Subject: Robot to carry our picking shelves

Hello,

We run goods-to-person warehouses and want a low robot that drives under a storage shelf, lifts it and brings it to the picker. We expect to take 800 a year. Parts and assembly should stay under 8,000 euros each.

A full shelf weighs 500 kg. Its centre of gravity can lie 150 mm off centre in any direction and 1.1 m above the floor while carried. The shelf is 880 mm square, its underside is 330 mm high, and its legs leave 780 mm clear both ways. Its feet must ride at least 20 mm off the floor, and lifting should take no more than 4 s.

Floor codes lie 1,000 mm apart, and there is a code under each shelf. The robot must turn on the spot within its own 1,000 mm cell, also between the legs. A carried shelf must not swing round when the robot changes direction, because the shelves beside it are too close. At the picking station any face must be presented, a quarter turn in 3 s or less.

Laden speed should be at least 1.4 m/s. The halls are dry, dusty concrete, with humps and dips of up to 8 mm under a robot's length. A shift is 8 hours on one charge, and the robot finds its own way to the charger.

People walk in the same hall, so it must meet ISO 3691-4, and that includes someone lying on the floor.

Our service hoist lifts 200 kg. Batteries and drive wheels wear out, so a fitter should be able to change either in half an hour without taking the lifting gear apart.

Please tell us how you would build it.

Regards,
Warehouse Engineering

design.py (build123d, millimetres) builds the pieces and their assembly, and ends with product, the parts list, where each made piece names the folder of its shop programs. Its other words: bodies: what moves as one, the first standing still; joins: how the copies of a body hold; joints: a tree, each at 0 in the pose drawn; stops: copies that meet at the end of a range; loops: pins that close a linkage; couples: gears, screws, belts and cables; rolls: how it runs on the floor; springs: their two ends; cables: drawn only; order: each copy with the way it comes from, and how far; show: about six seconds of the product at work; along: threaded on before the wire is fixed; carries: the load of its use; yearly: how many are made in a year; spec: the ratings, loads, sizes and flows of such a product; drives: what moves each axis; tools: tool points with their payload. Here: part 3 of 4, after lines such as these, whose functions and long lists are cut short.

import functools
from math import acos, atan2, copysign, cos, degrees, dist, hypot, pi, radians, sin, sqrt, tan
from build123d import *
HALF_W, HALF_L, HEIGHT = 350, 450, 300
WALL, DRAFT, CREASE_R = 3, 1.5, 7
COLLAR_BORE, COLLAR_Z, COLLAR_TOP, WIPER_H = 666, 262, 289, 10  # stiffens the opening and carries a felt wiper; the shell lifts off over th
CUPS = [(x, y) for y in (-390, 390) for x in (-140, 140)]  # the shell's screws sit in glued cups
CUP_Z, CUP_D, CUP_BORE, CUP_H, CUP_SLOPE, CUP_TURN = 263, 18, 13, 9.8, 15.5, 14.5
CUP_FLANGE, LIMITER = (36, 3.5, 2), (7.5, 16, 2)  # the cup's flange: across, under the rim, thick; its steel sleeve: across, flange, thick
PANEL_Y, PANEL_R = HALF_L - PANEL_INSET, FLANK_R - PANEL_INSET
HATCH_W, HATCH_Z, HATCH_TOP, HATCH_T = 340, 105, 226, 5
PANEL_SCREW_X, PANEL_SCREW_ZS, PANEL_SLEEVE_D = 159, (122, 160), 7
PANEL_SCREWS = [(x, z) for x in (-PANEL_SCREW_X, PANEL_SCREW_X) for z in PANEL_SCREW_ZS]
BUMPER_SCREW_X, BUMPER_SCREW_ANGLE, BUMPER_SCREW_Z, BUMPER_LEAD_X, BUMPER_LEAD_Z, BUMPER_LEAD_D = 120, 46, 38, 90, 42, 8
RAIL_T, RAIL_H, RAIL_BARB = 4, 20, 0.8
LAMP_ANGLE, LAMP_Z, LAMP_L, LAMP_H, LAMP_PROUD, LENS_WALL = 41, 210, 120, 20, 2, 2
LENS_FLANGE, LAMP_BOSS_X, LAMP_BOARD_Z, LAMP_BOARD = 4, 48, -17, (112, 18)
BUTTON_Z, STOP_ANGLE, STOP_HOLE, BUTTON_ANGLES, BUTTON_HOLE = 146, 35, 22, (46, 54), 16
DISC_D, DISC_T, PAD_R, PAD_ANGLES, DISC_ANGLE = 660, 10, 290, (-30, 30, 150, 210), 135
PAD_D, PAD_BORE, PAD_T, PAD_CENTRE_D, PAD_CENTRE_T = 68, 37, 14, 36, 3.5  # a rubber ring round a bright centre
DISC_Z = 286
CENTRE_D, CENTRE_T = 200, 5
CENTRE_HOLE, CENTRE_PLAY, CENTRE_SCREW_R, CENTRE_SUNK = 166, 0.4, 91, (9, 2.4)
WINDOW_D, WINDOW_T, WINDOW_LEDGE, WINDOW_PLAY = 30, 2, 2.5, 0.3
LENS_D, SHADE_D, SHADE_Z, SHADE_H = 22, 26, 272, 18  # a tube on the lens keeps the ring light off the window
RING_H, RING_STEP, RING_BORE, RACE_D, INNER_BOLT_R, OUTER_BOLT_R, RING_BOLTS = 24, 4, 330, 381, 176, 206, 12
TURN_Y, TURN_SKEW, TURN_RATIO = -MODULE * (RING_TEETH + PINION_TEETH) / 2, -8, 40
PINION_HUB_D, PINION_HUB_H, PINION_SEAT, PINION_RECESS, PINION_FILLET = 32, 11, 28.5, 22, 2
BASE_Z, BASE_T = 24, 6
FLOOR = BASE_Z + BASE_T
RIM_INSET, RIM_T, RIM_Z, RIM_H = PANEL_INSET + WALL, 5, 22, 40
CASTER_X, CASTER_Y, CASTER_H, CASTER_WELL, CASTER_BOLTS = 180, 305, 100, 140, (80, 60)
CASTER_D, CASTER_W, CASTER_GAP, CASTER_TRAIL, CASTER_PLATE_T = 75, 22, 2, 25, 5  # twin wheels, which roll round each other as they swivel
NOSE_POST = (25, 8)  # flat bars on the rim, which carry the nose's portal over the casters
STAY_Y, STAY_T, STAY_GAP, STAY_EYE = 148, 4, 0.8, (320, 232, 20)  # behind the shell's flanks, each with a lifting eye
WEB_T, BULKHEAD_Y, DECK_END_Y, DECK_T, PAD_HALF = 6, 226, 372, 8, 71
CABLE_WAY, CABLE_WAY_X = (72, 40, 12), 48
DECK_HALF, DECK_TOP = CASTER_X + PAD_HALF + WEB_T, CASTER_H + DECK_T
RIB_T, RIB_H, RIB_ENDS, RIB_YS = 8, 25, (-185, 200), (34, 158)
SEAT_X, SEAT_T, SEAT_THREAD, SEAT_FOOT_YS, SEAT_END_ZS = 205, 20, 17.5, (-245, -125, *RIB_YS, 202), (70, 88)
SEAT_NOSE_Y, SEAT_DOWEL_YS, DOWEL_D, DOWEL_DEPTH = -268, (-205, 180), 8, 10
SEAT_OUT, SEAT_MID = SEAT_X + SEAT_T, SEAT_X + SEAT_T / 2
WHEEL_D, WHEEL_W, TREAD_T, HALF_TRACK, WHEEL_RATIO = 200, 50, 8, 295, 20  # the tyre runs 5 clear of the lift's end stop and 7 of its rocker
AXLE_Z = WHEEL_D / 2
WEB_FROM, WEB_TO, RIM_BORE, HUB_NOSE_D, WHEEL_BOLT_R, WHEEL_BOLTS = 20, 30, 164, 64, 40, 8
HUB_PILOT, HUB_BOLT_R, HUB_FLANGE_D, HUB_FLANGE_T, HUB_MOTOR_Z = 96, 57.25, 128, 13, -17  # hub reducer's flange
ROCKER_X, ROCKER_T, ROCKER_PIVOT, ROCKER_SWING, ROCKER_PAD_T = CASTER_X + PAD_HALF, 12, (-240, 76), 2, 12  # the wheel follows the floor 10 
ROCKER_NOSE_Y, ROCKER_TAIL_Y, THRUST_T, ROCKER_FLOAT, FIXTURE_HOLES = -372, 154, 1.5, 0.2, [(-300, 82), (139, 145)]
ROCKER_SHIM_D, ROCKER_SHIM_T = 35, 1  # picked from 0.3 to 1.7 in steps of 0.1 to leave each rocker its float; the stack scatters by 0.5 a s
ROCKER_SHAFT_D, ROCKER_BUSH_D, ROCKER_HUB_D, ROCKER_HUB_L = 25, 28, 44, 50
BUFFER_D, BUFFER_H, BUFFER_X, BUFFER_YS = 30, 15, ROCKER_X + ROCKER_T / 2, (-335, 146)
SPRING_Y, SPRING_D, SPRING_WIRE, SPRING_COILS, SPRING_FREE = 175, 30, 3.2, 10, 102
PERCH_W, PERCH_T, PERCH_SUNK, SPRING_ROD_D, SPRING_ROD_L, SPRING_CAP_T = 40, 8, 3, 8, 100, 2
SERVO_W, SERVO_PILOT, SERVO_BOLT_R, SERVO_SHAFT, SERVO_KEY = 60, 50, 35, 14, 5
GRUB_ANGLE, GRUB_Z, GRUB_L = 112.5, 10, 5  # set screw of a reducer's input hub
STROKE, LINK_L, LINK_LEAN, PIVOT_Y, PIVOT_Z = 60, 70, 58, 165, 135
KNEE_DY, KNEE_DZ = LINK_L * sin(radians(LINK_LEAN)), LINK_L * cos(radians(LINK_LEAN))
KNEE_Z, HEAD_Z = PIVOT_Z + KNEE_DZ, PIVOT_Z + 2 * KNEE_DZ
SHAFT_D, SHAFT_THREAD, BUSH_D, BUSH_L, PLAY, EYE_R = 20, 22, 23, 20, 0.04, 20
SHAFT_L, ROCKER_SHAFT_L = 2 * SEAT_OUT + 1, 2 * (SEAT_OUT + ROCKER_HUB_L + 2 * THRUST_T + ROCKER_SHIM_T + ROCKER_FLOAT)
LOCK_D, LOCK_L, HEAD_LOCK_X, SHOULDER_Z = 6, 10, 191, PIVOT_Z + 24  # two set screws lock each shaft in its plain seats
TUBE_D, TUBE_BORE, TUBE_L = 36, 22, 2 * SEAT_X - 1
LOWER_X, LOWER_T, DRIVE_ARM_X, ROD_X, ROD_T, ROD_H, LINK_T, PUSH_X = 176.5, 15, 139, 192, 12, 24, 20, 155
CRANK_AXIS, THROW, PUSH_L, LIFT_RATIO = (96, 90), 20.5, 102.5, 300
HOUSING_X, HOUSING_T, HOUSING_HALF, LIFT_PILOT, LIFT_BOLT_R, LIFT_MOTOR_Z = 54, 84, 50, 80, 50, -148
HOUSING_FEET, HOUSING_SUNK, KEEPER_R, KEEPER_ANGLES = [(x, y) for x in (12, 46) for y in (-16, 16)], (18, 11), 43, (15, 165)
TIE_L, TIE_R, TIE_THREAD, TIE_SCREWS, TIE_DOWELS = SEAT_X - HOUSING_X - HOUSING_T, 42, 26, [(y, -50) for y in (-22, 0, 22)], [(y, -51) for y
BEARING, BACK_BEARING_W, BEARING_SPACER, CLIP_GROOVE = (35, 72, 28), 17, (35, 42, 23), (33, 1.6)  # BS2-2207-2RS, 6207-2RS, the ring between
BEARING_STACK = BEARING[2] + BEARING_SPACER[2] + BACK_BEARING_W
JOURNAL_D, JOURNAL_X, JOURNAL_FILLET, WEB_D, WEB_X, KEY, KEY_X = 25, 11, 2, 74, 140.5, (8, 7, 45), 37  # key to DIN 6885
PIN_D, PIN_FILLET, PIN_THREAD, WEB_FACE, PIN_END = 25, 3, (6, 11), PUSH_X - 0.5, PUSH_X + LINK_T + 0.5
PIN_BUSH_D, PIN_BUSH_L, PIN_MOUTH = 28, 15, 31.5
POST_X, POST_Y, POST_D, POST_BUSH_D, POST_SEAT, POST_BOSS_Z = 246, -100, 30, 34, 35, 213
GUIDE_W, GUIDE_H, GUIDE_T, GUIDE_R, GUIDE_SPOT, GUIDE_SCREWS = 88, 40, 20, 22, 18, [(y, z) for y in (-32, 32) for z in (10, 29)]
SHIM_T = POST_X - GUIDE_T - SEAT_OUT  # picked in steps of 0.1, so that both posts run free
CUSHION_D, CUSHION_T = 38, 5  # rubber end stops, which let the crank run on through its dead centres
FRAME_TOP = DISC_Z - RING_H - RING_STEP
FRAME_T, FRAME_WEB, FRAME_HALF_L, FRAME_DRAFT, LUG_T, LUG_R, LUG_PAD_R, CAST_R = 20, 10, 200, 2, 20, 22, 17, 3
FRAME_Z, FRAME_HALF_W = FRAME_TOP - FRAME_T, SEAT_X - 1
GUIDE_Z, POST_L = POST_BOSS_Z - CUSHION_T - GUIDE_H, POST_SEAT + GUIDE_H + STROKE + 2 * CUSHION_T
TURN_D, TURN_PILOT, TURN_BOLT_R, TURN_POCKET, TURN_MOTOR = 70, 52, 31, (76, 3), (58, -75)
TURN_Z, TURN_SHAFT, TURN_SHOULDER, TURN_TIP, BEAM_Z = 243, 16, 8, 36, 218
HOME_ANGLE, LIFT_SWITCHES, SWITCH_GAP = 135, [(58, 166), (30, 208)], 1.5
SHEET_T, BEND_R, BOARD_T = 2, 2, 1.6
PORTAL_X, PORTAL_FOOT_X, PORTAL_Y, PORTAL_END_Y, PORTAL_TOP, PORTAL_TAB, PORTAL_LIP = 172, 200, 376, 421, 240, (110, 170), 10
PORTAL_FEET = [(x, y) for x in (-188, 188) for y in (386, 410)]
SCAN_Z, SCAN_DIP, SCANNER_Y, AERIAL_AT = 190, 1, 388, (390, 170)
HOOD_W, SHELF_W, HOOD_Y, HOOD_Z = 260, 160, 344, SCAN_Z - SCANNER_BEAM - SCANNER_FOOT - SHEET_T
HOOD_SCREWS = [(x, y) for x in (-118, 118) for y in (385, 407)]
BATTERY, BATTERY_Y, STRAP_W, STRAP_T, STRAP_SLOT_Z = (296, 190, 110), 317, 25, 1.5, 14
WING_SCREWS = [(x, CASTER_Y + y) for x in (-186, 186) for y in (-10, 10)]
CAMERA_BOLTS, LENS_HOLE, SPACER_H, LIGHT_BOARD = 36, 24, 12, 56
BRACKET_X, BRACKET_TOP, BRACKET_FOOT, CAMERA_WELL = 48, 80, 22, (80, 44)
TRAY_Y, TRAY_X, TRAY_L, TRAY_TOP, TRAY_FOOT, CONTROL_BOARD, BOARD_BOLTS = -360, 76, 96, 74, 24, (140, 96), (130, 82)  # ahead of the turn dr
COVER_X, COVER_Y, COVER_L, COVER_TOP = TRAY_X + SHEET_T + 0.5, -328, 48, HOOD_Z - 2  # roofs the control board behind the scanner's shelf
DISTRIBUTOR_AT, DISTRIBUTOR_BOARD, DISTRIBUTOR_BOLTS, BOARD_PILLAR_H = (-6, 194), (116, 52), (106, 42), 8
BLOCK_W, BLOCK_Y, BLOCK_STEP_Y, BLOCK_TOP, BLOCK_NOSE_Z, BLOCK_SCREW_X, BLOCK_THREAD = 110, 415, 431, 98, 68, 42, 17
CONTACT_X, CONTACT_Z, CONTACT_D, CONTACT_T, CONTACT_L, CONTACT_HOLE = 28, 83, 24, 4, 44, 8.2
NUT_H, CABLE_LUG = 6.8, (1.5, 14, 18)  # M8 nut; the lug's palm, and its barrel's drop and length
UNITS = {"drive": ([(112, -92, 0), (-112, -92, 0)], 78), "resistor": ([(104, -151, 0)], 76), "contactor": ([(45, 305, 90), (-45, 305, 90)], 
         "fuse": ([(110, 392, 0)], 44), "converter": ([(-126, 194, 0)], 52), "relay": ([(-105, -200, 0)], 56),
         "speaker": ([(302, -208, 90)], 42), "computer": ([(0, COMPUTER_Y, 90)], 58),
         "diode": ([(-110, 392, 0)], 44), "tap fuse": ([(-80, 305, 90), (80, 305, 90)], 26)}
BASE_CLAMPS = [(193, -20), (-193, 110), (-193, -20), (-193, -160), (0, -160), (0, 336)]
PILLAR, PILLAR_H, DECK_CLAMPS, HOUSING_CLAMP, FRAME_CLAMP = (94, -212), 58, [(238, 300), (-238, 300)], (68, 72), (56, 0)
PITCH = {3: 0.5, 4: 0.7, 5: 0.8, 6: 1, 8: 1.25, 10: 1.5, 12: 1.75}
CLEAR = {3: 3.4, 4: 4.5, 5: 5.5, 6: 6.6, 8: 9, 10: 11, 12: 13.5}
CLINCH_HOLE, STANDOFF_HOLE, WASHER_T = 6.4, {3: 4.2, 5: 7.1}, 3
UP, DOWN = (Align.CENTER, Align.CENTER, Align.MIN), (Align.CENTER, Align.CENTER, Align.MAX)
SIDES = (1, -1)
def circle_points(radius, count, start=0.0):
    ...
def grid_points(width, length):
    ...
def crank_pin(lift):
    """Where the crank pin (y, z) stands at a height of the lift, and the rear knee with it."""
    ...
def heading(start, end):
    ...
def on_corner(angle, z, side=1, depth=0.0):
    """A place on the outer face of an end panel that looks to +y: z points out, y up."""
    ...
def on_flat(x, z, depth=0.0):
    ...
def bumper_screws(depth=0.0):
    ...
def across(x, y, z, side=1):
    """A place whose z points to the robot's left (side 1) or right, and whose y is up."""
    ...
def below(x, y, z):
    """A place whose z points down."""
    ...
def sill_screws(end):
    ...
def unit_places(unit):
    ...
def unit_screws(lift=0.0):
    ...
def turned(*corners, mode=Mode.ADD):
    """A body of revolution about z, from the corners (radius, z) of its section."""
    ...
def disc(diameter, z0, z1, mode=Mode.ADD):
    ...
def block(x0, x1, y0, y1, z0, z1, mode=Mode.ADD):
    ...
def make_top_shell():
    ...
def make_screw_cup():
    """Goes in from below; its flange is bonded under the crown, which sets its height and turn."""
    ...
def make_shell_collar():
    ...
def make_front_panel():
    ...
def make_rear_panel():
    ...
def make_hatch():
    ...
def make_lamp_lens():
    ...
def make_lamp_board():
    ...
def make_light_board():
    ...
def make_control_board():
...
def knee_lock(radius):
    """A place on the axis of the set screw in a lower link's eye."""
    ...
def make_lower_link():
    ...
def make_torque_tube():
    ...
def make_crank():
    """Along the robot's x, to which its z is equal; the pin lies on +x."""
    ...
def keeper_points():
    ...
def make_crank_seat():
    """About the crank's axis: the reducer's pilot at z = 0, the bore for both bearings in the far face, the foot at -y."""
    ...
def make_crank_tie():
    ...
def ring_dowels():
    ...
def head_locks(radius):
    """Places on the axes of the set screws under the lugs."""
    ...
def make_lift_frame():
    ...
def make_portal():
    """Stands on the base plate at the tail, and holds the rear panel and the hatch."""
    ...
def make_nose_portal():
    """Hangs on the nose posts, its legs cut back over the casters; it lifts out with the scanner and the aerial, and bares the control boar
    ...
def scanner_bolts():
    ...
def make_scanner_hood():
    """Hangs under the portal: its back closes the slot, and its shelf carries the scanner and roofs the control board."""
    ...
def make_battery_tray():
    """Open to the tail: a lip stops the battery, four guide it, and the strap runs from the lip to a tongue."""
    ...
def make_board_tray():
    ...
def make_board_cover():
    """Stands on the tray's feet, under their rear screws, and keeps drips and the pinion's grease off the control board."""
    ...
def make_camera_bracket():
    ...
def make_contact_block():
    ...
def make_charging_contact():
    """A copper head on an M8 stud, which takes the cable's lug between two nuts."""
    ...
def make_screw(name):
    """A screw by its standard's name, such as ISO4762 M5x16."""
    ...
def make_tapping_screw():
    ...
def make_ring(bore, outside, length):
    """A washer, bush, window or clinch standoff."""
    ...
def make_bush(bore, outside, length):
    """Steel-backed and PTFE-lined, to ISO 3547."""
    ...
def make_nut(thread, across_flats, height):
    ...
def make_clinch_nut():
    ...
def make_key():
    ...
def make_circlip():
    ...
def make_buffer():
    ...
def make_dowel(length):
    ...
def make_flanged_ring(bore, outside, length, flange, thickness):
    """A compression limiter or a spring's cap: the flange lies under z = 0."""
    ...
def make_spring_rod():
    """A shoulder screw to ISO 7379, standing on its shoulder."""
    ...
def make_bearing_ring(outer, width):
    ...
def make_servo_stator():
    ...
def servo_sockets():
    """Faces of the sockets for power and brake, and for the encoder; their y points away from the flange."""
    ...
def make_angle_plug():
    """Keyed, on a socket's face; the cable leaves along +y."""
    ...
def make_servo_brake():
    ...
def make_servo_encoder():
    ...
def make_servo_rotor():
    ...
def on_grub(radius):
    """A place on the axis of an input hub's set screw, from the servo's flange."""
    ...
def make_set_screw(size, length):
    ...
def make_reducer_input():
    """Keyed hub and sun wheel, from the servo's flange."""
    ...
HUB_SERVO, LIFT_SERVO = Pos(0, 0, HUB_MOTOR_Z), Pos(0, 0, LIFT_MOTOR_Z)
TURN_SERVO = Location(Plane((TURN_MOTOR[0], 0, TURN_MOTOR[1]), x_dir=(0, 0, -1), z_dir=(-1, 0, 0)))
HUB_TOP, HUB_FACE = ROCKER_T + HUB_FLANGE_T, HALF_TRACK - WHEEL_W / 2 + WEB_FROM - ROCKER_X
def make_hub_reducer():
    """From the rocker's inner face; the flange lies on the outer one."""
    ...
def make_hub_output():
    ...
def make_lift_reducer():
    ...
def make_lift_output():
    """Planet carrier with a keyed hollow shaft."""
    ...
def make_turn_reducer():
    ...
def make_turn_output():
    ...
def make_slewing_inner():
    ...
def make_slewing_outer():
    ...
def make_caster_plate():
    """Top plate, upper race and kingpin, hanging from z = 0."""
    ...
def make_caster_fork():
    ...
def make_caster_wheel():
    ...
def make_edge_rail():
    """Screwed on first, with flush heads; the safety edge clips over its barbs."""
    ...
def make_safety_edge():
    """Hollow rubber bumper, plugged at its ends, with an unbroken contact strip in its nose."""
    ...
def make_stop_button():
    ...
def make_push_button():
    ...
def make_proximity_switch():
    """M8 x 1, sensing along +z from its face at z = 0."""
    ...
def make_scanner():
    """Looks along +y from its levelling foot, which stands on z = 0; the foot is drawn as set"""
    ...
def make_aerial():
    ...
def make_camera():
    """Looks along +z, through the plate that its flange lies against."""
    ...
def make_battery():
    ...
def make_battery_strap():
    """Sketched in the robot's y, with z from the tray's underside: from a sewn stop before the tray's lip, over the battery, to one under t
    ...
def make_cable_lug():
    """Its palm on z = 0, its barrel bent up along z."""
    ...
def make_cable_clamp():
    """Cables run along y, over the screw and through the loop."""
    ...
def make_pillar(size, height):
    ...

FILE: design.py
def make_edge_protector():
    width, height, radius = CABLE_WAY
    with BuildPart() as protector:
        for grow, z0, z1, mode in ((0, 0, WEB_T, Mode.ADD), (4, -1.5, 0, Mode.ADD), (4, WEB_T, WEB_T + 1.5, Mode.ADD), (-1.5, -2, WEB_T + 2, Mode.SUBTRACT)):
            with BuildSketch(Plane.XY.offset(z0)):
                RectangleRounded(width + 2 * grow, height + 2 * grow, radius + grow)
            extrude(amount=z1 - z0, mode=mode)
    return protector.part


def make_grommet():
    with BuildPart() as grommet:
        turned((2.1, -2), (6, -2), (6, 0), (BUMPER_LEAD_D / 2 + 0.1, 0), (BUMPER_LEAD_D / 2 + 0.1, RIM_T - 1), (BUMPER_LEAD_D / 2 - 0.5, RIM_T), (2.1, RIM_T))
    return grommet.part


def footed(unit, width):
    """The 3 mm foot of a unit on the base plate, with its two screw holes."""
    half = UNITS[unit][1]
    with BuildSketch() as foot:
        RectangleRounded(2 * half + 12, width, 4)
        with Locations((half, 0), (-half, 0)):
            Circle(CLEAR[4] / 2, mode=Mode.SUBTRACT)
    extrude(foot.sketch, amount=3)


def sockets(points, size, z0, z1):
    with Locations(*[(x, y, z0) for x, y in points]):
        Box(*size, z1 - z0, align=UP)


def make_servo_drive():
    with BuildPart() as drive:
        footed("drive", 74)
        block(-70, 70, -37, 37, 3, 34)
        sockets([(x, 20) for x in (-45, -15, 15, 45)], (24, 14), 34, 44)
        sockets([(x, -20) for x in (-45, -15, 15, 45)], (24, 14), 34, 44)
    return drive.part


def make_resistor():
    with BuildPart() as resistor:
        footed("resistor", 40)
        block(-68, 68, -20, 20, 3, 20)
        sockets([(0, y) for y in (-18, -9, 0, 9, 18)], (136, 3), 20, 24)
    return resistor.part


def make_contactor():
    with BuildPart() as contactor:
        footed("contactor", 24)
        disc(52, 0, 44)
        with Locations((0, 14, 44), (0, -14, 44)):
            Cylinder(5, 10, align=UP)
    return contactor.part


def make_fuse_holder():
    with BuildPart() as holder:
        footed("fuse", 32)
        block(-37, 37, -16, 16, 3, 24)
        with Locations((25, 0, 24), (-25, 0, 24)):
            Cylinder(5, 10, align=UP)
        disc(8, 24, 30)  # the converter's branch
    return holder.part


def make_tap_fuse():
    """A mini blade fuse in its holder, with a terminal at each end."""
    with BuildPart() as holder:
        footed("tap fuse", 14)
        block(-19, 19, -7, 7, 3, 22)
        block(-6, 6, -2, 2, 22, 30)
    return holder.part


def make_charge_diode():
    """Its foot passes the heat to the base plate."""
    with BuildPart() as diode:
        footed("diode", 32)
        block(-37, 37, -16, 16, 3, 20)
        with Locations((25, 0, 20), (-25, 0, 20)):
            Cylinder(5, 14, align=UP)
    return diode.part


def make_converter():
    with BuildPart() as converter:
        footed("converter", 56)
        block(-45, 45, -28, 28, 3, 26)
        sockets([(-10, y) for y in (-26, -13, 0, 13, 26)], (70, 4), 26, 34)
        sockets([(36, 0)], (14, 40), 26, 38)
    return converter.part


def make_safety_relay():
    with BuildPart() as relay:
        footed("relay", 23)
        block(-49, 49, -11.5, 11.5, 3, 80)
        block(-30, 30, -11.5, 11.5, 80, 105)
    return relay.part


def make_speaker():
    with BuildPart() as speaker:
        footed("speaker", 38)
        block(-35, 35, -19, 19, 3, 26)
        Cone(17, 6, 8, align=UP, mode=Mode.SUBTRACT)
    return speaker.part


def make_computer():
    with BuildPart() as computer:
        footed("computer", 136)
        block(-50, 50, -68, 68, 3, 32)
        sockets([(0, y) for y in range(-66, 67, 12)], (100, 4), 32, 40)
        sockets([(x, y) for x in (-52, 52) for y in (-52, -32, 32, 52)], (4, 16), 12, 26)
    return computer.part


# ---------------------------------------------------------------- places

def at(place, points, z=0.0):
    return [place * Pos(x, y, z) for x, y in points]


ENDS = (Rot(0, 0, 180), Rot(0, 0, 0))  # nose, tail
PIN, KNEE = crank_pin(0)
CRANK_TURN = heading(CRANK_AXIS, PIN)
PIVOT_YS = (PIVOT_Y, -PIVOT_Y)  # rear, front
CASTERS = caster_points()
CASTER_NAMES = ("front left", "front right", "rear left", "rear right")
HUBS = [across(side * ROCKER_X, 0, AXLE_Z, side) for side in SIDES]
WHEELS = [across(side * (HALF_TRACK - WHEEL_W / 2), 0, AXLE_Z, side) for side in SIDES]
LIFT_DRIVE, TURN_DRIVE = across(HOUSING_X, *CRANK_AXIS), Location((0, TURN_Y, TURN_Z), (0, 0, TURN_SKEW))
SERVOS = [*[hub * HUB_SERVO for hub in HUBS], LIFT_DRIVE * LIFT_SERVO, TURN_DRIVE * TURN_SERVO]
CRANK = across(0, *CRANK_AXIS) * Rot(0, 0, CRANK_TURN)
PINION = Location((0, TURN_Y, TURN_Z + TURN_SHOULDER), (0, 0, 90))
TABLE = Location((0, 0, DISC_Z), (0, 0, DISC_ANGLE))
LAMPS = [end * on_corner(LAMP_ANGLE, LAMP_Z, side) for end in ENDS for side in SIDES]
CAMERAS = [below(0, 0, BRACKET_TOP), Pos(0, 0, FRAME_Z)]
LIGHTS = [camera * Pos(0, 0, plate + SPACER_H) for camera, plate in zip(CAMERAS, (SHEET_T, FRAME_T))]
SHAFTS = [(y, PIVOT_Z) for y in PIVOT_YS] + [(y - KNEE_DY, KNEE_Z) for y in PIVOT_YS] + [(y, HEAD_Z) for y in PIVOT_YS]
SHAFT_ENDS = [across(side * SHAFT_L / 2, y, z, side) for y, z in SHAFTS for side in SIDES]
SHAFT_ENDS += [across(side * ROCKER_SHAFT_L / 2, *ROCKER_PIVOT, side) for side in SIDES]
PIN_TIP = CRANK * Pos(THROW, 0, PIN_END)
POST_ENDS = [below(side * POST_X, POST_Y, POST_BOSS_Z + POST_SEAT - POST_L) for side in SIDES]
HOME = circle_points(OUTER_BOLT_R, 1, HOME_ANGLE)[0]
CONTACTS = [on_flat(side * CONTACT_X, CONTACT_Z, PANEL_Y - BLOCK_Y) * Rot(180, 0, 0) for side in SIDES]
CLAMPS = [*[Pos(*point, FLOOR) for point in BASE_CLAMPS], Pos(*PILLAR, FLOOR + PILLAR_H), *[Pos(*point, DECK_TOP) for point in DECK_CLAMPS]]
CLAMPS += [Pos(*HOUSING_CLAMP, CRANK_AXIS[1] + HOUSING_HALF), Location((*FRAME_CLAMP, FRAME_TOP), (0, 0, -90))]
SWITCHES = [across(-ROD_X - ROD_T - SWITCH_GAP, y, z) for y, z in LIFT_SWITCHES] + [Pos(*HOME, FRAME_TOP + RING_STEP - SWITCH_GAP)]
SCANNER = ENDS[0] * Pos(0, SCANNER_Y, HOOD_Z + SHEET_T)
BUTTONS = [end * on_corner(angle, BUTTON_Z) for end in ENDS for angle in BUTTON_ANGLES]
CONTROL = Pos(0, TRAY_Y, TRAY_TOP - SHEET_T + 8)
DISTRIBUTOR = Pos(*DISTRIBUTOR_AT, FLOOR + BOARD_PILLAR_H)
BOARD_SCREWS = [place for light in LIGHTS for place in at(light, grid_points(CAMERA_BOLTS, CAMERA_BOLTS), BOARD_T)]
BOARD_SCREWS += at(CONTROL, board_holes(), BOARD_T) + at(DISTRIBUTOR, grid_points(*DISTRIBUTOR_BOLTS), BOARD_T)
SERVO_PLUGS = [servo * socket * Rot(0, 0, turn) for servo, turn in zip(SERVOS, (0, 0, 180, 180)) for socket in servo_sockets()]
CAMERA_PLUGS = [camera * below(0, 0, -35) * Rot(0, 0, turn) for camera, turn in zip(CAMERAS, (180, 0))]
SPRING_Z, SPRING_TOP = spring_ends()

ROCKER_HUB_X, LOCK_R = SEAT_OUT + THRUST_T, (SHAFT_D - PLAY) / 2 + LOCK_L


def plate(x, thickness, side=1, y=0, z=0, turn=0):
    """A flat piece that stands along the robot, its inner face at x on that side."""
    return across(x if side > 0 else -x - thickness, y, z) * Rot(0, 0, turn)


def behind_corner(angle, corner_radius):
    """Where a panel nut seats on the hollow side of a corner."""
    inside = PANEL_R - WALL
    return on_corner(angle, BUTTON_Z, 1, PANEL_R - sqrt(inside ** 2 - corner_radius ** 2)) * Rot(180, 0, 0)


LOWER_LINKS = [plate(LOWER_X, LOWER_T, side, y, PIVOT_Z, 90 + LINK_LEAN) for y in PIVOT_YS for side in SIDES] + [plate(DRIVE_ARM_X, LOWER_T, 1, PIVOT_Y, PIVOT_Z, 90 + LINK_LEAN)]
UPPER_LINKS = [plate(SEAT_X, LINK_T, side, y - KNEE_DY, KNEE_Z, 90 - LINK_LEAN) for y in PIVOT_YS for side in SIDES]
LONG_RODS = [plate(ROD_X, ROD_T, side, -PIVOT_Y - KNEE_DY, KNEE_Z) for side in SIDES]
PUSH_ROD = plate(PUSH_X, LINK_T, 1, *PIN, heading(PIN, KNEE)) * below(0, 0, LINK_T)
LINK_BUSHES = [link * Pos(x, 0, 0) for link in UPPER_LINKS for x in (0, LINK_L)]
LINK_BUSHES += [plate(TUBE_L / 2 - BUSH_L, BUSH_L, side, y, PIVOT_Z) for y in PIVOT_YS for side in SIDES] + [PUSH_ROD * Pos(PUSH_L, 0, 0)]
# Set screws, in the order of the shafts: pivots, knees, heads, rocker shaft
LOCKS = [Pos(side * SEAT_MID, y, PIVOT_Z + LOCK_R) for y in PIVOT_YS for side in SIDES] + [link * knee_lock(LOCK_R) for link in LOWER_LINKS[:4]] + head_locks(LOCK_R)
LOCKS += [Location((side * SEAT_MID, ROCKER_PIVOT[0] - (ROCKER_SHAFT_D - PLAY) / 2 - LOCK_L, ROCKER_PIVOT[1]), (90, 0, 0)) for side in SIDES]
TAB_NUTS = [ENDS[0] * on_flat(x, z, WALL + NOSE_POST[1] + SHEET_T) for x, z in PANEL_SCREWS] + [on_flat(x, z, WALL + SHEET_T) for x, z in PANEL_SCREWS]
HOOD_NUTS = at(ENDS[0], HOOD_SCREWS, PORTAL_TOP - 2 * SHEET_T)


def copies(piece, *numbers):
    return [f"{piece}-{n}" for n in numbers]


def run(piece, first, last):
    return copies(piece, *range(first, last + 1))


def nth(piece, k, each):
    """The k-th set of so many copies, counted from 0."""
    return run(piece, k * each + 1, (k + 1) * each)


def xyz(place):
    return [round(v, 3) for v in place.position]


def way(place, sign=1):
    return [round(sign * v, 6) for v in place.z_axis.direction]


def each(places, shape):
    return [place * shape for place in places]


if __name__ == "__main__":
    assembly = Compound(children=[
        Pos(0, 0, BASE_Z) * make_base_plate(),  # Base plate-1
        *each(ENDS, make_rim()),  # Rim
        *each([plate(HALF_W - RIM_INSET - 2 * RIM_T, RIM_T, side) for side in SIDES], make_sill()),  # Sill
        *each([place for pair in zip(*map(sill_screws, SIDES)) for place in pair], make_screw("ISO10642 M5x10")),  # Sill screw
        *each([Pos(0, y, FLOOR) for y in RIB_YS], make_cross_rib()),  # Cross rib
        Location(Plane.XZ.offset(-BULKHEAD_Y - WEB_T)) * make_bulkhead(),  # Bulkhead-1
        *each([plate(x, WEB_T, side) for side in SIDES for x in (CASTER_X - PAD_HALF - WEB_T, CASTER_X + PAD_HALF)], make_gusset()),  # Gusset
        Pos(0, 0, CASTER_H) * make_rear_deck(),  # Rear deck-1
        *each([ENDS[0] * Pos(side * PANEL_SCREW_X, PANEL_Y - WALL, 0) for side in SIDES], make_nose_post()),  # Nose post
        *each([end * Location(Plane.XZ.offset(side * STAY_Y - STAY_T / 2)) for end in ENDS for side in SIDES], make_flank_stay()),  # Flank stay
        *each([Pos(x, y, BASE_Z) for x, y in seat_dowels()], make_dowel(BASE_T + DOWEL_DEPTH)),  # Foot dowel
        *each([plate(SEAT_X, SEAT_T, side) for side in SIDES], make_link_seat()),  # Link seat
        *each([below(x, y, BASE_Z) for x, y in seat_feet() + housing_feet()], make_screw("ISO7380 M8x20")),  # Foot screw
        *each([Location((side * SEAT_MID, BULKHEAD_Y + WEB_T, z), (-90, 0, 0)) for side in SIDES for z in SEAT_END_ZS], make_screw("ISO7380 M8x20")),  # Bulkhead screw
        *each([Location((side * POST_X, POST_Y, GUIDE_Z), (0, 0, 90 - 90 * side)) for side in SIDES], make_guide_block()),  # Guide block
        *each([Pos(side * POST_X, POST_Y, GUIDE_Z) for side in SIDES], make_bush(POST_D, POST_BUSH_D, GUIDE_H)),  # Guide bush
        *each([plate(SEAT_OUT, SHIM_T, side, POST_Y, GUIDE_Z) for side in SIDES], make_guide_shim()),  # Guide shim
        *each([across(side * POST_X, y, z, side) for side in SIDES for y, z in guide_screws()], make_screw("ISO4762 M10x40")),  # Guide screw
        *each([Pos(side * BUFFER_X, y, FLOOR) for side in SIDES for y in BUFFER_YS], make_buffer()),  # Buffer

        across(0, *ROCKER_PIVOT) * make_rocker_shaft(),  # Rocker shaft-1
        *each([plate(ROCKER_X, ROCKER_T, side) for side in SIDES], make_rocker_plate()),  # Rocker plate
        *each([plate(ROCKER_HUB_X, ROCKER_HUB_L, side, *ROCKER_PIVOT) for side in SIDES], make_rocker_hub()),  # Rocker hub
        *each([plate(x, THRUST_T, side, *ROCKER_PIVOT) for x in (SEAT_OUT, ROCKER_HUB_X + ROCKER_HUB_L) for side in SIDES], make_ring(ROCKER_SHAFT_D + 1, ROCKER_HUB_D, THRUST_T)),  # Thrust washer
        *each([plate(ROCKER_HUB_X + ROCKER_HUB_L + THRUST_T, ROCKER_SHIM_T, side, *ROCKER_PIVOT) for side in SIDES], make_ring(ROCKER_SHAFT_D + 0.1, ROCKER_SHIM_D, ROCKER_SHIM_T)),  # Rocker shim
        *each([Pos(*CASTERS[0], CASTER_H), Location((*CASTERS[1], CASTER_H + ROCKER_PAD_T), (0, 180, 0))], make_caster_pad()),  # Caster pad
        *each([Pos(side * BUFFER_X, SPRING_Y, buffer_land(BUFFER_YS[1])) for side in SIDES], make_spring_perch()),  # Spring perch
        *each([Pos(side * BUFFER_X, SPRING_Y, SPRING_Z) for side in SIDES], make_rocker_spring()),  # Rocker spring
        *each([below(side * BUFFER_X, SPRING_Y, SPRING_TOP) for side in SIDES], make_flanged_ring(SPRING_ROD_D + 0.2, 22, 4, SPRING_D, SPRING_CAP_T)),  # Spring cap
        *each([Pos(side * BUFFER_X, SPRING_Y, FLOOR) for side in SIDES], make_spring_rod()),  # Spring rod
        *each([plate(ROCKER_HUB_X + x, BUSH_L, side, *ROCKER_PIVOT) for side in SIDES for x in (0, ROCKER_HUB_L - BUSH_L)], make_bush(ROCKER_SHAFT_D, ROCKER_BUSH_D, BUSH_L)),  # Rocker bush
        *each(HUBS, make_hub_reducer()),  # Hub reducer
        *each(HUBS, make_hub_output()),  # Hub output
        *each(SERVOS[:2], make_reducer_input()),  # Hub input
        *each([place for hub in HUBS for place in at(hub, circle_points(HUB_BOLT_R, 4), HUB_TOP)], make_screw("ISO4762 M6x25")),  # Hub screw
        *each(WHEELS, make_wheel_rim()),  # Wheel rim
        *each(WHEELS, make_tyre()),  # Tyre
        *each([place for wheel in WHEELS for place in at(wheel, circle_points(WHEEL_BOLT_R, WHEEL_BOLTS), WEB_TO)], make_screw("ISO4762 M5x20")),  # Wheel screw
        *each([Pos(x, y, CASTER_H) for x, y in CASTERS], make_caster_plate()),  # Caster plate
        *each([Pos(x, y, CASTER_H) for x, y in CASTERS], make_caster_fork()),  # Caster fork
        *each([across(x + side * (CASTER_W + CASTER_GAP) / 2, y + CASTER_TRAIL, CASTER_D / 2) for x, y in CASTERS for side in SIDES], make_caster_wheel()),  # Caster wheel
        *each([below(*bolt, CASTER_H - CASTER_PLATE_T) for caster in CASTERS for bolt in caster_bolts(*caster)], make_screw("ISO4762 M8x14")),  # Caster screw

        *each(SERVOS, make_servo_stator()),  # Servo stator
        *each(SERVOS, make_servo_rotor()),  # Servo rotor
        *each(SERVOS, make_servo_brake()),  # Servo brake
        *each(SERVOS, make_servo_encoder()),  # Servo encoder
        *each([place * Rot(180, 0, 0) for servo in SERVOS for place in at(servo, circle_points(SERVO_BOLT_R, 4, 45), -8)], make_screw("ISO4762 M5x16")),  # Servo screw
        *each([servo * on_grub(SERVO_SHAFT / 2 + GRUB_L) for servo in SERVOS], make_set_screw(5, GRUB_L)),  # Input screw
        *each(SERVO_PLUGS + CAMERA_PLUGS, make_angle_plug()),  # Angle plug

        LIFT_DRIVE * make_crank_seat(),  # Crank seat-1
        LIFT_DRIVE * Pos(0, 0, HOUSING_T) * make_crank_tie(),  # Crank tie-1
        *each([place for face in (HOUSING_T, HOUSING_T + TIE_L) for place in at(LIFT_DRIVE, TIE_DOWELS, face - DOWEL_DEPTH)], make_dowel(2 * DOWEL_DEPTH)),  # Tie dowel
        *each(at(LIFT_DRIVE, TIE_SCREWS, SEAT_OUT - HOUSING_X), make_screw("ISO4762 M10x110")),  # Tie screw
        LIFT_DRIVE * make_lift_reducer(),  # Lift reducer-1
        LIFT_DRIVE * Rot(0, 0, CRANK_TURN) * make_lift_output(),  # Lift output-1
        SERVOS[2] * make_reducer_input(),  # Lift input-1
        *each(at(LIFT_DRIVE, circle_points(LIFT_BOLT_R, 4, 45), HOUSING_T - HOUSING_SUNK[1]), make_screw("ISO4762 M10x90")),  # Lift reducer screw
        LIFT_DRIVE * Pos(0, 0, HOUSING_T - BEARING[2]) * make_bearing_ring(True, BEARING[2]),  # Crank bearing outer-1
        LIFT_DRIVE * Pos(0, 0, HOUSING_T - BEARING[2]) * make_bearing_ring(False, BEARING[2]),  # Crank bearing inner-1
        LIFT_DRIVE * Pos(0, 0, HOUSING_T - BEARING_STACK + BACK_BEARING_W) * make_ring(*BEARING_SPACER),  # Crank spacer-1
        LIFT_DRIVE * Pos(0, 0, HOUSING_T - BEARING_STACK) * make_bearing_ring(True, BACK_BEARING_W),  # Back bearing outer-1
        LIFT_DRIVE * Pos(0, 0, HOUSING_T - BEARING_STACK) * make_bearing_ring(False, BACK_BEARING_W),  # Back bearing inner-1
        *each(at(LIFT_DRIVE, keeper_points(), HOUSING_T), make_ring(5.3, 20, 1.2)),  # Keeper washer
        *each(at(LIFT_DRIVE, keeper_points(), HOUSING_T + 1.2), make_screw("ISO7380 M5x10")),  # Keeper screw
        CRANK * make_crank(),  # Crank-1
        CRANK * Pos(0, 0, HOUSING_X + HOUSING_T - BEARING_STACK) * make_circlip(),  # Circlip-1
        CRANK * Location(Plane.YZ) * Pos(0, KEY_X, JOURNAL_D / 2 - 4) * make_key(),  # Crank key-1
        PUSH_ROD * make_push_rod(),  # Push rod-1
        PUSH_ROD * Pos(0, 0, (LINK_T - PIN_BUSH_L) / 2) * make_bush(PIN_D, PIN_BUSH_D, PIN_BUSH_L),  # Pin bush-1
        PIN_TIP * make_ring(6.4, 35, WASHER_T),  # Pin washer-1
        PIN_TIP * Pos(0, 0, WASHER_T) * make_screw("ISO7380 M6x12"),  # Pin screw-1
        *each([across(0, y, PIVOT_Z) for y in PIVOT_YS], make_torque_tube()),  # Torque tube
        *each(LOWER_LINKS, make_lower_link()),  # Lower link
        *each(UPPER_LINKS, make_upper_link()),  # Upper link
        *each(LONG_RODS, make_long_rod()),  # Long rod
        *each(LINK_BUSHES, make_bush(SHAFT_D, BUSH_D, BUSH_L)),  # Link bush
        *each([rod * Pos(x, 0, 0) for rod in LONG_RODS for x in (0, 2 * PIVOT_Y)], make_bush(SHAFT_D, BUSH_D, ROD_T)),  # Rod bush
        *each([across(0, y, z) for y, z in SHAFTS], make_link_shaft()),  # Link shaft
        *each(LOCKS, make_set_screw(LOCK_D, LOCK_L)),  # Shaft screw
        *each(SHAFT_ENDS, make_ring(11, 34, WASHER_T)),  # End washer
        *each([end * Pos(0, 0, WASHER_T) for end in SHAFT_ENDS], make_screw("ISO7380 M10x20")),  # End screw
        make_lift_frame(),  # Lift frame-1
        *each([Pos(side * POST_X, POST_Y, POST_BOSS_Z + POST_SEAT - POST_L / 2) for side in SIDES], make_guide_post()),  # Guide post
        *each([Pos(side * POST_X, POST_Y, FRAME_TOP) for side in SIDES], make_ring(13, 24, 2.5)),  # Post washer
        *each([Pos(side * POST_X, POST_Y, FRAME_TOP + 2.5) for side in SIDES], make_screw("ISO4762 M12x30")),  # Post screw
        *each([Pos(side * POST_X, POST_Y, z) for z in (GUIDE_Z + GUIDE_H, GUIDE_Z - STROKE - CUSHION_T) for side in SIDES], make_ring(POST_D + 1, CUSHION_D, CUSHION_T)),  # Cushion
        *each(POST_ENDS, make_ring(13, 37, WASHER_T)),  # Stop washer
        *each([end * Pos(0, 0, WASHER_T) for end in POST_ENDS], make_screw("ISO4762 M12x20")),  # Stop screw

        Pos(0, 0, FRAME_TOP) * make_slewing_inner(),  # Slewing inner ring-1
        Pos(0, 0, FRAME_TOP) * make_slewing_outer(),  # Slewing gear ring-1
        *each(at(Pos(0, 0, FRAME_TOP), circle_points(INNER_BOLT_R, RING_BOLTS), RING_H - 9), make_screw("ISO4762 M8x30")),  # Slewing screw
        *each([Pos(x, y, FRAME_TOP - DOWEL_DEPTH) for x, y in ring_dowels()], make_dowel(2 * DOWEL_DEPTH)),  # Slewing dowel
        TURN_DRIVE * make_turn_reducer(),  # Turn reducer-1
        PINION * Pos(0, 0, -TURN_SHOULDER) * make_turn_output(),  # Turn output-1
        SERVOS[3] * make_reducer_input(),  # Turn input-1
        *each(at(TURN_DRIVE, circle_points(TURN_BOLT_R, 4, 45), FRAME_TOP - TURN_Z - TURN_POCKET[1]), make_screw("ISO4762 M5x25")),  # Turn reducer screw
        PINION * make_pinion(),  # Pinion-1
        PINION * Pos(0, 0, PINION_SEAT) * make_ring(5.5, 20, 2),  # Pinion washer-1
        PINION * Pos(0, 0, PINION_SEAT + 2) * make_screw("ISO7380 M5x12"),  # Pinion screw-1
        TABLE * make_turntable(),  # Turntable-1
        TABLE * make_skirt(),  # Skirt-1
        *each(at(TABLE, table_bolts(), DISC_T), make_screw("ISO10642 M8x20")),  # Turntable screw
        TABLE * Pos(0, 0, DISC_T - CENTRE_T) * make_centre_disc(),  # Centre disc-1
        TABLE * Pos(0, 0, DISC_T - WINDOW_T) * make_ring(0, WINDOW_D, WINDOW_T),  # Camera window-1
        *each(at(TABLE, circle_points(CENTRE_SCREW_R, 4), DISC_T - CENTRE_SUNK[1]), make_screw("ISO7380 M4x8")),  # Centre screw
        *each(at(TABLE, pad_points(), DISC_T), make_shelf_pad()),  # Shelf pad
        TABLE * Pos(0, 0, DISC_T) * make_table_mat(),  # Table mat-1
        *each(at(TABLE, pad_points(), DISC_T), make_pad_centre()),  # Pad centre
        *each(at(TABLE, pad_points(), DISC_T + PAD_CENTRE_T), make_screw("ISO10642 M5x12")),  # Pad screw

        make_camera_bracket(),  # Camera bracket-1
        *each(CAMERAS, make_camera()),  # Camera
        *each(LIGHTS, make_light_board()),  # Light board
        Pos(0, 0, SHADE_Z) * make_ring(LENS_D - 0.6, SHADE_D, SHADE_H),  # Lens shade-1
        *each([place for light in LIGHTS for place in at(light, grid_points(CAMERA_BOLTS, CAMERA_BOLTS), -SPACER_H)], make_nut(3, 5.5, SPACER_H)),  # Spacer
        *each([place * Rot(180, 0, 0) for place in at(CAMERAS[0], grid_points(CAMERA_BOLTS, CAMERA_BOLTS), -3)], make_screw("ISO4762 M3x10")),  # Floor camera screw
        *each([place * Rot(180, 0, 0) for place in at(CAMERAS[1], grid_points(CAMERA_BOLTS, CAMERA_BOLTS), -3)], make_screw("ISO4762 M3x30")),  # Shelf camera screw
        *each(BOARD_SCREWS, make_screw("ISO7380 M3x6")),  # Board screw
        *each(SWITCHES, make_proximity_switch()),  # Proximity switch
        *each([across(-SEAT_OUT, y, z, -1) for y, z in LIFT_SWITCHES] + [below(*HOME, FRAME_Z)], make_nut(8, 13, 4)),  # Switch nut
        *each(unit_places("drive"), make_servo_drive()),  # Servo drive
        *each(unit_places("resistor"), make_resistor()),  # Braking resistor
        *each(unit_places("contactor"), make_contactor()),  # Contactor
        *each(unit_places("fuse"), make_fuse_holder()),  # Fuse holder
        unit_places("tap fuse")[0] * make_tap_fuse(),  # Wake fuse-1
        unit_places("tap fuse")[1] * make_tap_fuse(),  # Precharge fuse-1
        *each(unit_places("diode"), make_charge_diode()),  # Charge diode
        *each(unit_places("converter"), make_converter()),  # Converter
        *each([Pos(x, y, FLOOR) for x, y in base_threads()[3]], make_pillar(3, BOARD_PILLAR_H)),  # Board pillar
        DISTRIBUTOR * make_distributor(),  # Distributor-1
        *each(unit_places("relay"), make_safety_relay()),  # Safety relay
        *each(unit_places("speaker"), make_speaker()),  # Speaker
        *each(unit_places("computer"), make_computer()),  # Computer
        *each(unit_screws(3), make_screw("ISO4762 M4x8")),  # Unit screw
        Pos(0, TRAY_Y, 0) * make_board_tray(),  # Board tray-1
        *each([Pos(x, y, FLOOR + SHEET_T) for x, y in bracket_feet()[:4]], make_screw("ISO4762 M4x8")),  # Bracket screw
        Pos(0, COVER_Y, 0) * make_board_cover(),  # Board cover-1
        *each([Pos(x, y, FLOOR + 2 * SHEET_T) for x, y in tray_feet()[2:]], make_screw("ISO4762 M4x10")),  # Cover screw
        *each(at(CONTROL, board_holes(), -8), make_ring(3, STANDOFF_HOLE[3], 8)),  # Board standoff
        CONTROL * make_control_board(),  # Control board-1
        make_contact_block(),  # Contact block-1
        *each([below(x, y, BASE_Z) for x, y in block_feet()], make_screw("ISO7380 M5x20")),  # Block screw
        *each([on_flat(side * CONTACT_X, CONTACT_Z) for side in SIDES], make_charging_contact()),  # Charging contact
        *each([contact * Pos(0, 0, z) for z in (0, NUT_H + CABLE_LUG[0]) for contact in CONTACTS], make_nut(8, 13, NUT_H)),  # Contact nut
        *each([contact * Pos(0, 0, NUT_H) for contact in CONTACTS], make_cable_lug()),  # Cable lug
        Pos(0, 0, DECK_TOP) * make_battery_tray(),  # Battery tray-1
        Pos(0, BATTERY_Y, DECK_TOP + SHEET_T) * make_battery(),  # Battery-1
        Pos(0, 0, DECK_TOP) * make_battery_strap(),  # Battery strap-1
        *each([Pos(x, y, DECK_TOP + SHEET_T) for x, y in WING_SCREWS], make_screw("ISO4762 M6x8")),  # Tray screw
        Pos(*PILLAR, FLOOR) * make_pillar(4, PILLAR_H),  # Pillar-1
        *each(CLAMPS, make_cable_clamp()),  # Cable clamp
        *each([clamp * Pos(0, 0, 3) for clamp in CLAMPS[:-2]], make_screw("ISO4762 M4x8")),  # Clamp screw
        *each([clamp * Pos(0, 0, 3) for clamp in CLAMPS[-2:]], make_screw("ISO4762 M4x10")),  # Frame clamp screw
        *each([Location((side * CABLE_WAY_X, BULKHEAD_Y, (FLOOR + CASTER_H) / 2), (-90, 0, 0)) for side in SIDES], make_edge_protector()),  # Edge protector
        *each([end * on_flat(BUMPER_LEAD_X, BUMPER_LEAD_Z, WALL + RIM_T) for end in ENDS], make_grommet()),  # Grommet

        make_portal(),  # Portal-1
        *each([Pos(x, y, FLOOR + SHEET_T) for x, y in PORTAL_FEET], make_screw("ISO4762 M5x8")),  # Portal screw
        ENDS[0] * make_nose_portal(),  # Nose portal-1
        *each([place * Rot(180, 0, 0) for place in TAB_NUTS + HOOD_NUTS], make_clinch_nut()),  # Clinch nut
        *each([Pos(x, y, PORTAL_TOP - SHEET_T) for x, y in CUPS], make_ring(5, STANDOFF_HOLE[5], CUP_Z - WALL - LIMITER[2] - PORTAL_TOP + SHEET_T)),  # Shell standoff
        ENDS[0] * make_scanner_hood(),  # Scanner hood-1
        *each(at(ENDS[0], HOOD_SCREWS, PORTAL_TOP), make_screw("ISO7380 M5x8")),  # Hood screw
        SCANNER * make_scanner(),  # Laser scanner-1
        *each([SCANNER * below(x, y, -SHEET_T) for x, y in scanner_bolts()], make_screw("ISO7380 M5x10")),  # Scanner screw
        ENDS[0] * across(-PORTAL_X, *AERIAL_AT) * make_aerial(),  # Aerial-1
        ENDS[0] * across(SHEET_T - PORTAL_X, *AERIAL_AT) * make_nut(8, 13, 4),  # Aerial nut-1
        ENDS[0] * make_front_panel(),  # Front panel-1
        ENDS[1] * make_rear_panel(),  # Rear panel-1
        *each([ENDS[0] * on_flat(x, z) for x, z in PANEL_SCREWS], make_screw("ISO7380 M5x16")),  # Panel screw
        *each([ENDS[0] * on_flat(x, z, WALL) for x, z in PANEL_SCREWS], make_ring(CLEAR[5], PANEL_SLEEVE_D, WALL)),  # Panel sleeve
        on_flat(0, 0) * make_hatch(),  # Hatch-1
        *each([on_flat(x, z, -HATCH_T) for x, z in PANEL_SCREWS], make_screw("ISO10642 M5x14")),  # Hatch screw
        *each(LAMPS, make_lamp_lens()),  # Lamp lens

        *each([lamp * Pos(0, 0, LAMP_BOARD_Z - BOARD_T) for lamp in LAMPS], make_lamp_board()),  # Lamp board
        *each([lamp * below(side * LAMP_BOSS_X, 0, LAMP_BOARD_Z - BOARD_T) for lamp in LAMPS for side in SIDES], make_tapping_screw()),  # Lamp screw
        *each([end * on_corner(STOP_ANGLE, BUTTON_Z) for end in ENDS], make_stop_button()),  # Stop button
        *each([end * behind_corner(STOP_ANGLE, 27 / sqrt(3)) for end in ENDS], make_nut(STOP_HOLE, 27, 6)),  # Stop button nut
        *each(BUTTONS[:3], make_push_button()),  # Push button
        BUTTONS[3] * make_push_button(),  # Power button-1
        *each([end * behind_corner(angle, 19 / sqrt(3)) for end in ENDS for angle in BUTTON_ANGLES], make_nut(BUTTON_HOLE, 19, 4)),  # Push button nut
        *each(ENDS, make_safety_edge()),  # Safety edge
        *each(ENDS, make_edge_rail()),  # Edge rail
        *each([end * place for end in ENDS for place in bumper_screws(-RAIL_T)], make_screw("ISO10642 M5x12")),  # Bumper screw
        make_top_shell(),  # Top shell-1
        make_shell_collar(),  # Shell collar-1
        Pos(0, 0, COLLAR_TOP - WIPER_H) * make_ring(DISC_D + 0.2, COLLAR_BORE, WIPER_H),  # Felt wiper-1
        *each([Location((x, y, CUP_Z), (0, 0, 180 * (y < 0) - copysign(CUP_TURN, x * y))) for x, y in CUPS], make_screw_cup()),  # Screw cup
        *each([Pos(x, y, CUP_Z - WALL) for x, y in CUPS], make_flanged_ring(CLEAR[5], LIMITER[0], WALL, *LIMITER[1:])),  # Cup sleeve
        *each([Pos(x, y, CUP_Z) for x, y in CUPS], make_screw("ISO7380 M5x12")),  # Shell screw
    ])


# ---------------------------------------------------------------- the product

ORANGE, BLACK, POWDER, SLATE, ZINC, BLACKED = "#f0481a plastic", "#17171a plastic", "#1c1c1f paint", "#38363a paint", "zinc steel", "blackened steel"
S235, S355, ALU, SHAFTING, SHEET = "mild steel S235", "structural steel S355", "aluminium 6061-T6", "hardened shaft steel", "steel DC01"
SERVO = "servo motor 48 V 400 W 3000 rpm 1.27 Nm, 60 flange, with 24 V 1.5 Nm brake and 2500-line encoder"
HUB_REDUCER = "planetary hub reducer 20:1, 70 Nm, with wheel bearings and lip seal"
LIFT_REDUCER = "planetary reducer 300:1, size 115, 260 Nm, keyed hollow output"
TURN_REDUCER = "right-angle planetary reducer 40:1, size 70, 45 Nm, 70 Nm peak, output bearings for 1700 N radial"
SLEWING = "four-point ball slewing bearing 330 x 456 x 28, module 3, 150 teeth, sealed, with two dowel holes"
CASTER = "twin-wheel swivel castor 75 x 2 x 22, polyurethane, 300 kg, two ball races"
ROLLER_BEARING, BALL_BEARING = "sealed spherical roller bearing BS2-2207-2RS, 35 x 72 x 28", "sealed ball bearing 6207-2RS, 35 x 72 x 17"

MADE = {"Base plate": (S355, POWDER), "Rim": (S235, POWDER), "Cross rib": (S355, POWDER), "Bulkhead": (S235, POWDER), "Gusset": (S235, POWDER), "Rear deck": (S235, POWDER),
        "Link seat": (ALU, "aluminium"), "Guide block": (ALU, "aluminium"), "Crank seat": (ALU, "aluminium"),
        "Rocker shaft": (SHAFTING, "steel"), "Link shaft": (SHAFTING, "steel"), "Guide post": (SHAFTING, "steel"),
        "Rocker plate": (S355, "dark grey paint"), "Rocker hub": (S355, "dark grey paint"), "Caster pad": (S355, "dark grey paint"),
        "Wheel rim": (ALU, "aluminium"), "Tyre": ("TPU", "#8a2a18 plastic"),
        "Crank": ("alloy steel 42CrMo4", BLACKED), "Push rod": (S355, ZINC), "Torque tube": (S355, ZINC), "Lower link": (S355, ZINC), "Upper link": (S355, ZINC), "Long rod": (S355, ZINC),
        "Lift frame": ("aluminium A356", "aluminium"), "Pinion": ("case-hardening steel 16MnCr5", BLACKED),
        "Turntable": (ALU, SLATE), "Centre disc": ("acrylic", "#f2f2ee plastic"), "Shelf pad": ("rubber NBR", "#2a292c rubber"),
        "Camera bracket": (SHEET, ZINC), "Board tray": (SHEET, ZINC), "Battery tray": (SHEET, ZINC), "Sill": (S355, POWDER), "Portal": (SHEET, POWDER),
        "Scanner hood": ("aluminium 5052-H32", POWDER),
        "Contact block": ("acetal (POM)", BLACK), "Charging contact": ("copper", "nickel"),
        "Control board": ("FR4", "green"), "Light board": ("FR4", "white"), "Lamp board": ("FR4", "white"),
        "Top shell": ("ABS", ORANGE), "Front panel": ("ABS", BLACK), "Rear panel": ("ABS", BLACK), "Hatch": ("ABS", ORANGE), "Lamp lens": ("PC", "#3a2cf5 plastic"),
        "Screw cup": ("ABS", ORANGE), "Skirt": ("aluminium 5052-H32", SLATE), "Pad centre": (S235, "nickel"), "Shell collar": ("aluminium 5052-H32", SLATE),
        "Nose post": (S235, POWDER), "Flank stay": (S355, POWDER), "Nose portal": (SHEET, POWDER), "Board cover": ("aluminium 5052-H32", "aluminium"), "Distributor": ("FR4", "green"),
        "Crank tie": (ALU, "aluminium"), "Guide shim": ("stainless steel 304", "stainless steel"), "Spring perch": (S355, "dark grey paint"), "Rocker spring": ("spring steel", BLACKED),
        "Table mat": ("rubber NBR", "#38363a rubber")}

# Screws in metal are fitted with medium thread locker
STANDARD = {"Foot screw": "ISO7380 M8x20", "Bulkhead screw": "ISO7380 M8x20", "Guide screw": "ISO4762 M10x40", "Hub screw": "ISO4762 M6x25", "Wheel screw": "ISO4762 M5x20",
            "Caster screw": "ISO4762 M8x14", "Servo screw": "ISO4762 M5x16", "Lift reducer screw": "ISO4762 M10x90", "Keeper screw": "ISO7380 M5x10", "End screw": "ISO7380 M10x20",
            "Post screw": "ISO4762 M12x30", "Stop screw": "ISO4762 M12x20", "Slewing screw": "ISO4762 M8x30", "Turn reducer screw": "ISO4762 M5x25", "Pinion screw": "ISO7380 M5x12",
            "Turntable screw": "ISO10642 M8x20", "Centre screw": "ISO7380 M4x8", "Pad screw": "ISO10642 M5x12", "Floor camera screw": "ISO4762 M3x10",
            "Shelf camera screw": "ISO4762 M3x30", "Board screw": "ISO7380 M3x6", "Unit screw": "ISO4762 M4x8", "Bracket screw": "ISO4762 M4x8", "Block screw": "ISO7380 M5x20",
            "Tray screw": "ISO4762 M6x8", "Portal screw": "ISO4762 M5x8", "Scanner screw": "ISO7380 M5x10", "Panel screw": "ISO7380 M5x16", "Hatch screw": "ISO10642 M5x14",
            "Bumper screw": "ISO10642 M5x12", "Shell screw": "ISO7380 M5x12", "Lamp screw": "TAPPING 2.9x9.5", "Contact nut": "ISO4032 M8", "Switch nut": "ISO4035 M8x1",
            "Aerial nut": "ISO4035 M8x1", "Input screw": "ISO4026 M5x5", "Clinch nut": "CLINCH M5", "Shell standoff": "STANDOFF M5x20", "Board standoff": "STANDOFF M3x8",
            "Post washer": "ISO7089 M12", "Sill screw": "ISO10642 M5x10", "Clamp screw": "ISO4762 M4x8", "Frame clamp screw": "ISO4762 M4x10", "Cover screw": "ISO4762 M4x10",
            "Tie screw": "ISO4762 M10x110", "Shaft screw": "ISO4026 M6x10", "Hood screw": "ISO7380 M5x8", "Foot dowel": "ISO2338 8x16", "Tie dowel": "ISO2338 8x20",
            "Slewing dowel": "ISO2338 8x20", "Pin screw": "ISO7380 M6x12"}
BLACK_SCREWS = ("Turntable screw", "Panel screw", "Bumper screw", "Sill screw")


def threads(size, places, depth, male=False, pitch=None):
    return [{"male": male, "d": size, "pitch": pitch or PITCH[size], "from": xyz(place), "to": xyz(place * Pos(0, 0, -depth))} for place in places]


def servo_threads(place):
    return threads(5, at(place * Rot(180, 0, 0), circle_points(SERVO_BOLT_R, 4, 45)), 11)


def unit(name, finish, grams=None, material="steel", **more):
    return {"bought": name, "finish": finish, "material": material, **({"grams": grams} if grams else {}), **more}


O = Location()
GRUB = threads(5, [on_grub(12.5)], 5.5)
BOUGHT = {
    "Servo stator": unit(SERVO, "black paint", 900, "aluminium"), "Servo rotor": unit(SERVO, "steel", 380),
    "Servo brake": unit(SERVO, "dark grey paint", 350), "Servo encoder": unit(SERVO, "black plastic", 90, "plastic"),
    "Hub reducer": unit(HUB_REDUCER, "aluminium", 1500, threads=servo_threads(HUB_SERVO)), "Hub input": unit(HUB_REDUCER, "steel", 100, threads=GRUB),
    "Hub output": unit(HUB_REDUCER, "steel", 1400, threads=threads(5, at(O, circle_points(WHEEL_BOLT_R, WHEEL_BOLTS), HUB_FACE), 12)),
    "Lift reducer": unit(LIFT_REDUCER, "#2c4f8a paint", 4600, threads=servo_threads(LIFT_SERVO) + threads(10, at(O, circle_points(LIFT_BOLT_R, 4, 45)), 20)),
    "Lift output": unit(LIFT_REDUCER, "steel", 2900), "Lift input": unit(LIFT_REDUCER, "steel", 100, threads=GRUB),
    "Turn reducer": unit(TURN_REDUCER, "#2c4f8a paint", 1600, threads=servo_threads(TURN_SERVO) + threads(5, at(O, circle_points(TURN_BOLT_R, 4, 45)), 14)),
    "Turn output": unit(TURN_REDUCER, "steel", 600, threads=threads(5, [Pos(0, 0, TURN_TIP)], 14)), "Turn input": unit(TURN_REDUCER, "steel", 100, threads=GRUB),
    "Slewing inner ring": unit(SLEWING, "steel", 5200),
    "Slewing gear ring": unit(SLEWING, "steel", 7600, threads=threads(8, at(O, circle_points(OUTER_BOLT_R, RING_BOLTS), RING_STEP + RING_H), 16)),
    "Caster plate": unit(CASTER, ZINC, 480), "Caster fork": unit(CASTER, ZINC, 380), "Caster wheel": unit(CASTER, "#8a2a18 plastic", 230, "polyurethane"),
    "Crank bearing outer": unit(ROLLER_BEARING, "steel", 200), "Crank bearing inner": unit(ROLLER_BEARING, "steel", 320),
    "Back bearing outer": unit(BALL_BEARING, "steel", 140), "Back bearing inner": unit(BALL_BEARING, "steel", 150), "Crank spacer": unit("ground steel ring IR 35 x 42 x 23", "steel"),
    "Thrust washer": unit("PTFE-faced thrust washer ISO 6525, 26 x 44 x 1.5", "bronze", 11, "bronze"),
    "Rocker shim": unit("shim rings DIN 988, 25 x 35, picked to thickness", "steel"), "Panel sleeve": unit("compression limiter for M5, 7 x 3", ZINC),
    "Pin bush": unit("PTFE-lined bush ISO 3547, 25 x 28 x 15", "bronze", 14, "bronze"), "Pin washer": unit("shaft end washer 6.4 x 35 x 3", ZINC),
    "Spring rod": unit("shoulder screw ISO 7379, 8 x 100, M6", BLACKED, threads=threads(6, [O], 9.5, True)), "Spring cap": unit("spring retainer 30 x 22 for an 8 rod", ZINC),
    "Cup sleeve": unit("flanged compression limiter for M5, 3 long, flange 16", ZINC), "Felt wiper": unit("self-adhesive felt strip 10 x 3", "black fabric", 20, "felt"),
    "Lens shade": unit("rubber lens hood 22 x 18", "black rubber", 3, "rubber"), "Angle plug": unit("keyed right-angle plug, moulded on its lead", "black plastic", 8, "plastic"),
    "Board pillar": unit("hexagon pillar M3 x 8, male and female", "brass", 2, "brass", threads=threads(3, [O], BASE_T, True) + threads(3, [Pos(0, 0, BOARD_PILLAR_H)], 6)),
    "Link bush": unit("PTFE-lined bush ISO 3547, 20 x 23 x 20", "bronze", 15, "bronze"), "Rod bush": unit("PTFE-lined bush ISO 3547, 20 x 23 x 12", "bronze", 9, "bronze"),
    "Rocker bush": unit("PTFE-lined bush ISO 3547, 25 x 28 x 20", "bronze", 19, "bronze"), "Guide bush": unit("PTFE-lined bush ISO 3547, 30 x 34 x 40", "bronze", 61, "bronze"),
    "End washer": unit("washer ISO 7094, 11 x 34 x 3", ZINC), "Stop washer": unit("washer ISO 7093, 13 x 37 x 3", ZINC),
    "Keeper washer": unit("large washer 5.3 x 20 x 1.2", ZINC), "Pinion washer": unit("shaft end washer 5.5 x 20 x 2", ZINC),
    "Crank key": unit("parallel key DIN 6885 A 8 x 7 x 45", "steel"), "Circlip": unit("circlip DIN 471, 35 x 1.5", BLACKED),
    "Cushion": unit("rubber washer 31 x 38 x 5, NBR 70 Shore A", "black rubber", 3, "rubber NBR"),
    "Battery strap": unit("lashing strap 25 mm with cam buckle, 250 daN", "black fabric", 70, "fabric"),
    "Cable lug": unit("tubular cable lug 10 mm2, M8, 90 degrees", "tin", 6, "copper"),
    "Cable clamp": unit("adjustable cable clamp for bundles to 18 mm, M4", "black plastic", 3, "plastic"),
    "Pillar": unit("hexagon pillar M4 x 58, male and female", ZINC, 19, threads=threads(4, [O], BASE_T, True) + threads(4, [Pos(0, 0, PILLAR_H)], 8)),
    "Edge protector": unit("clip-on edge protector for 6 mm plate", "black rubber", 8, "rubber"), "Grommet": unit("push-in grommet for an 8 hole and a 4 cable", "black rubber", 1, "rubber"),
    "Buffer": unit("rubber buffer 30 x 15 with M6 stud, 70 Shore A, 1500 N", "black rubber", 24, "rubber", threads=threads(6, [O], BASE_T, True)),
    "Spacer": unit("hexagon spacer M3 x 12, tapped through", "brass", 2, "brass", threads=threads(3, [Pos(0, 0, SPACER_H)], SPACER_H)),
    "Camera window": unit("glass window 30 x 2", "clear", 4, "glass"),
    "Camera": unit("code camera 24 V 2 W, Ethernet, with wide-angle lens", "black paint", 90, "aluminium"),
    "Proximity switch": unit("inductive proximity switch M8 x 1, flush, 4 mm range, 24 V", "nickel", 18, "brass", threads=threads(8, [O], 32, True, 1)),
    "Laser scanner": unit("safety laser scanner 80 x 80 x 95 on its levelling foot, 24 V 6 W, switched protective fields to 5 m, two OSSD outputs, Ethernet", "black plastic", 850, "aluminium",
                          threads=threads(5, [below(x, y, 0) for x, y in scanner_bolts()], 10)),
    "Aerial": unit("Wi-Fi aerial 2.4 and 5 GHz, M8 x 1 stud", "black plastic", 20, "plastic", threads=threads(8, [Pos(0, 0, 9)], 9, True, 1)),
    "Servo drive": unit("twin servo drive 48 V, 2 x 30 A, CAN, brake outputs with release input; two-channel safety module: safe stop with monitored ramp, "
                        "safe torque off, safe brake control, safely limited speed, safe status and speed outputs", "dark grey paint", 550, "aluminium"),
    "Braking resistor": unit("braking resistor 5 ohm 100 W with thermal cut-out", "aluminium", 220, "aluminium"),
    "Contactor": unit("DC contactor 48 V 100 A, 24 V coil, mirror contact", "black plastic", 190, "plastic"),
    "Fuse holder": unit("fuse holder 58 V with a 60 A fuse and a 5 A branch fuse", "black plastic", 80, "plastic"),
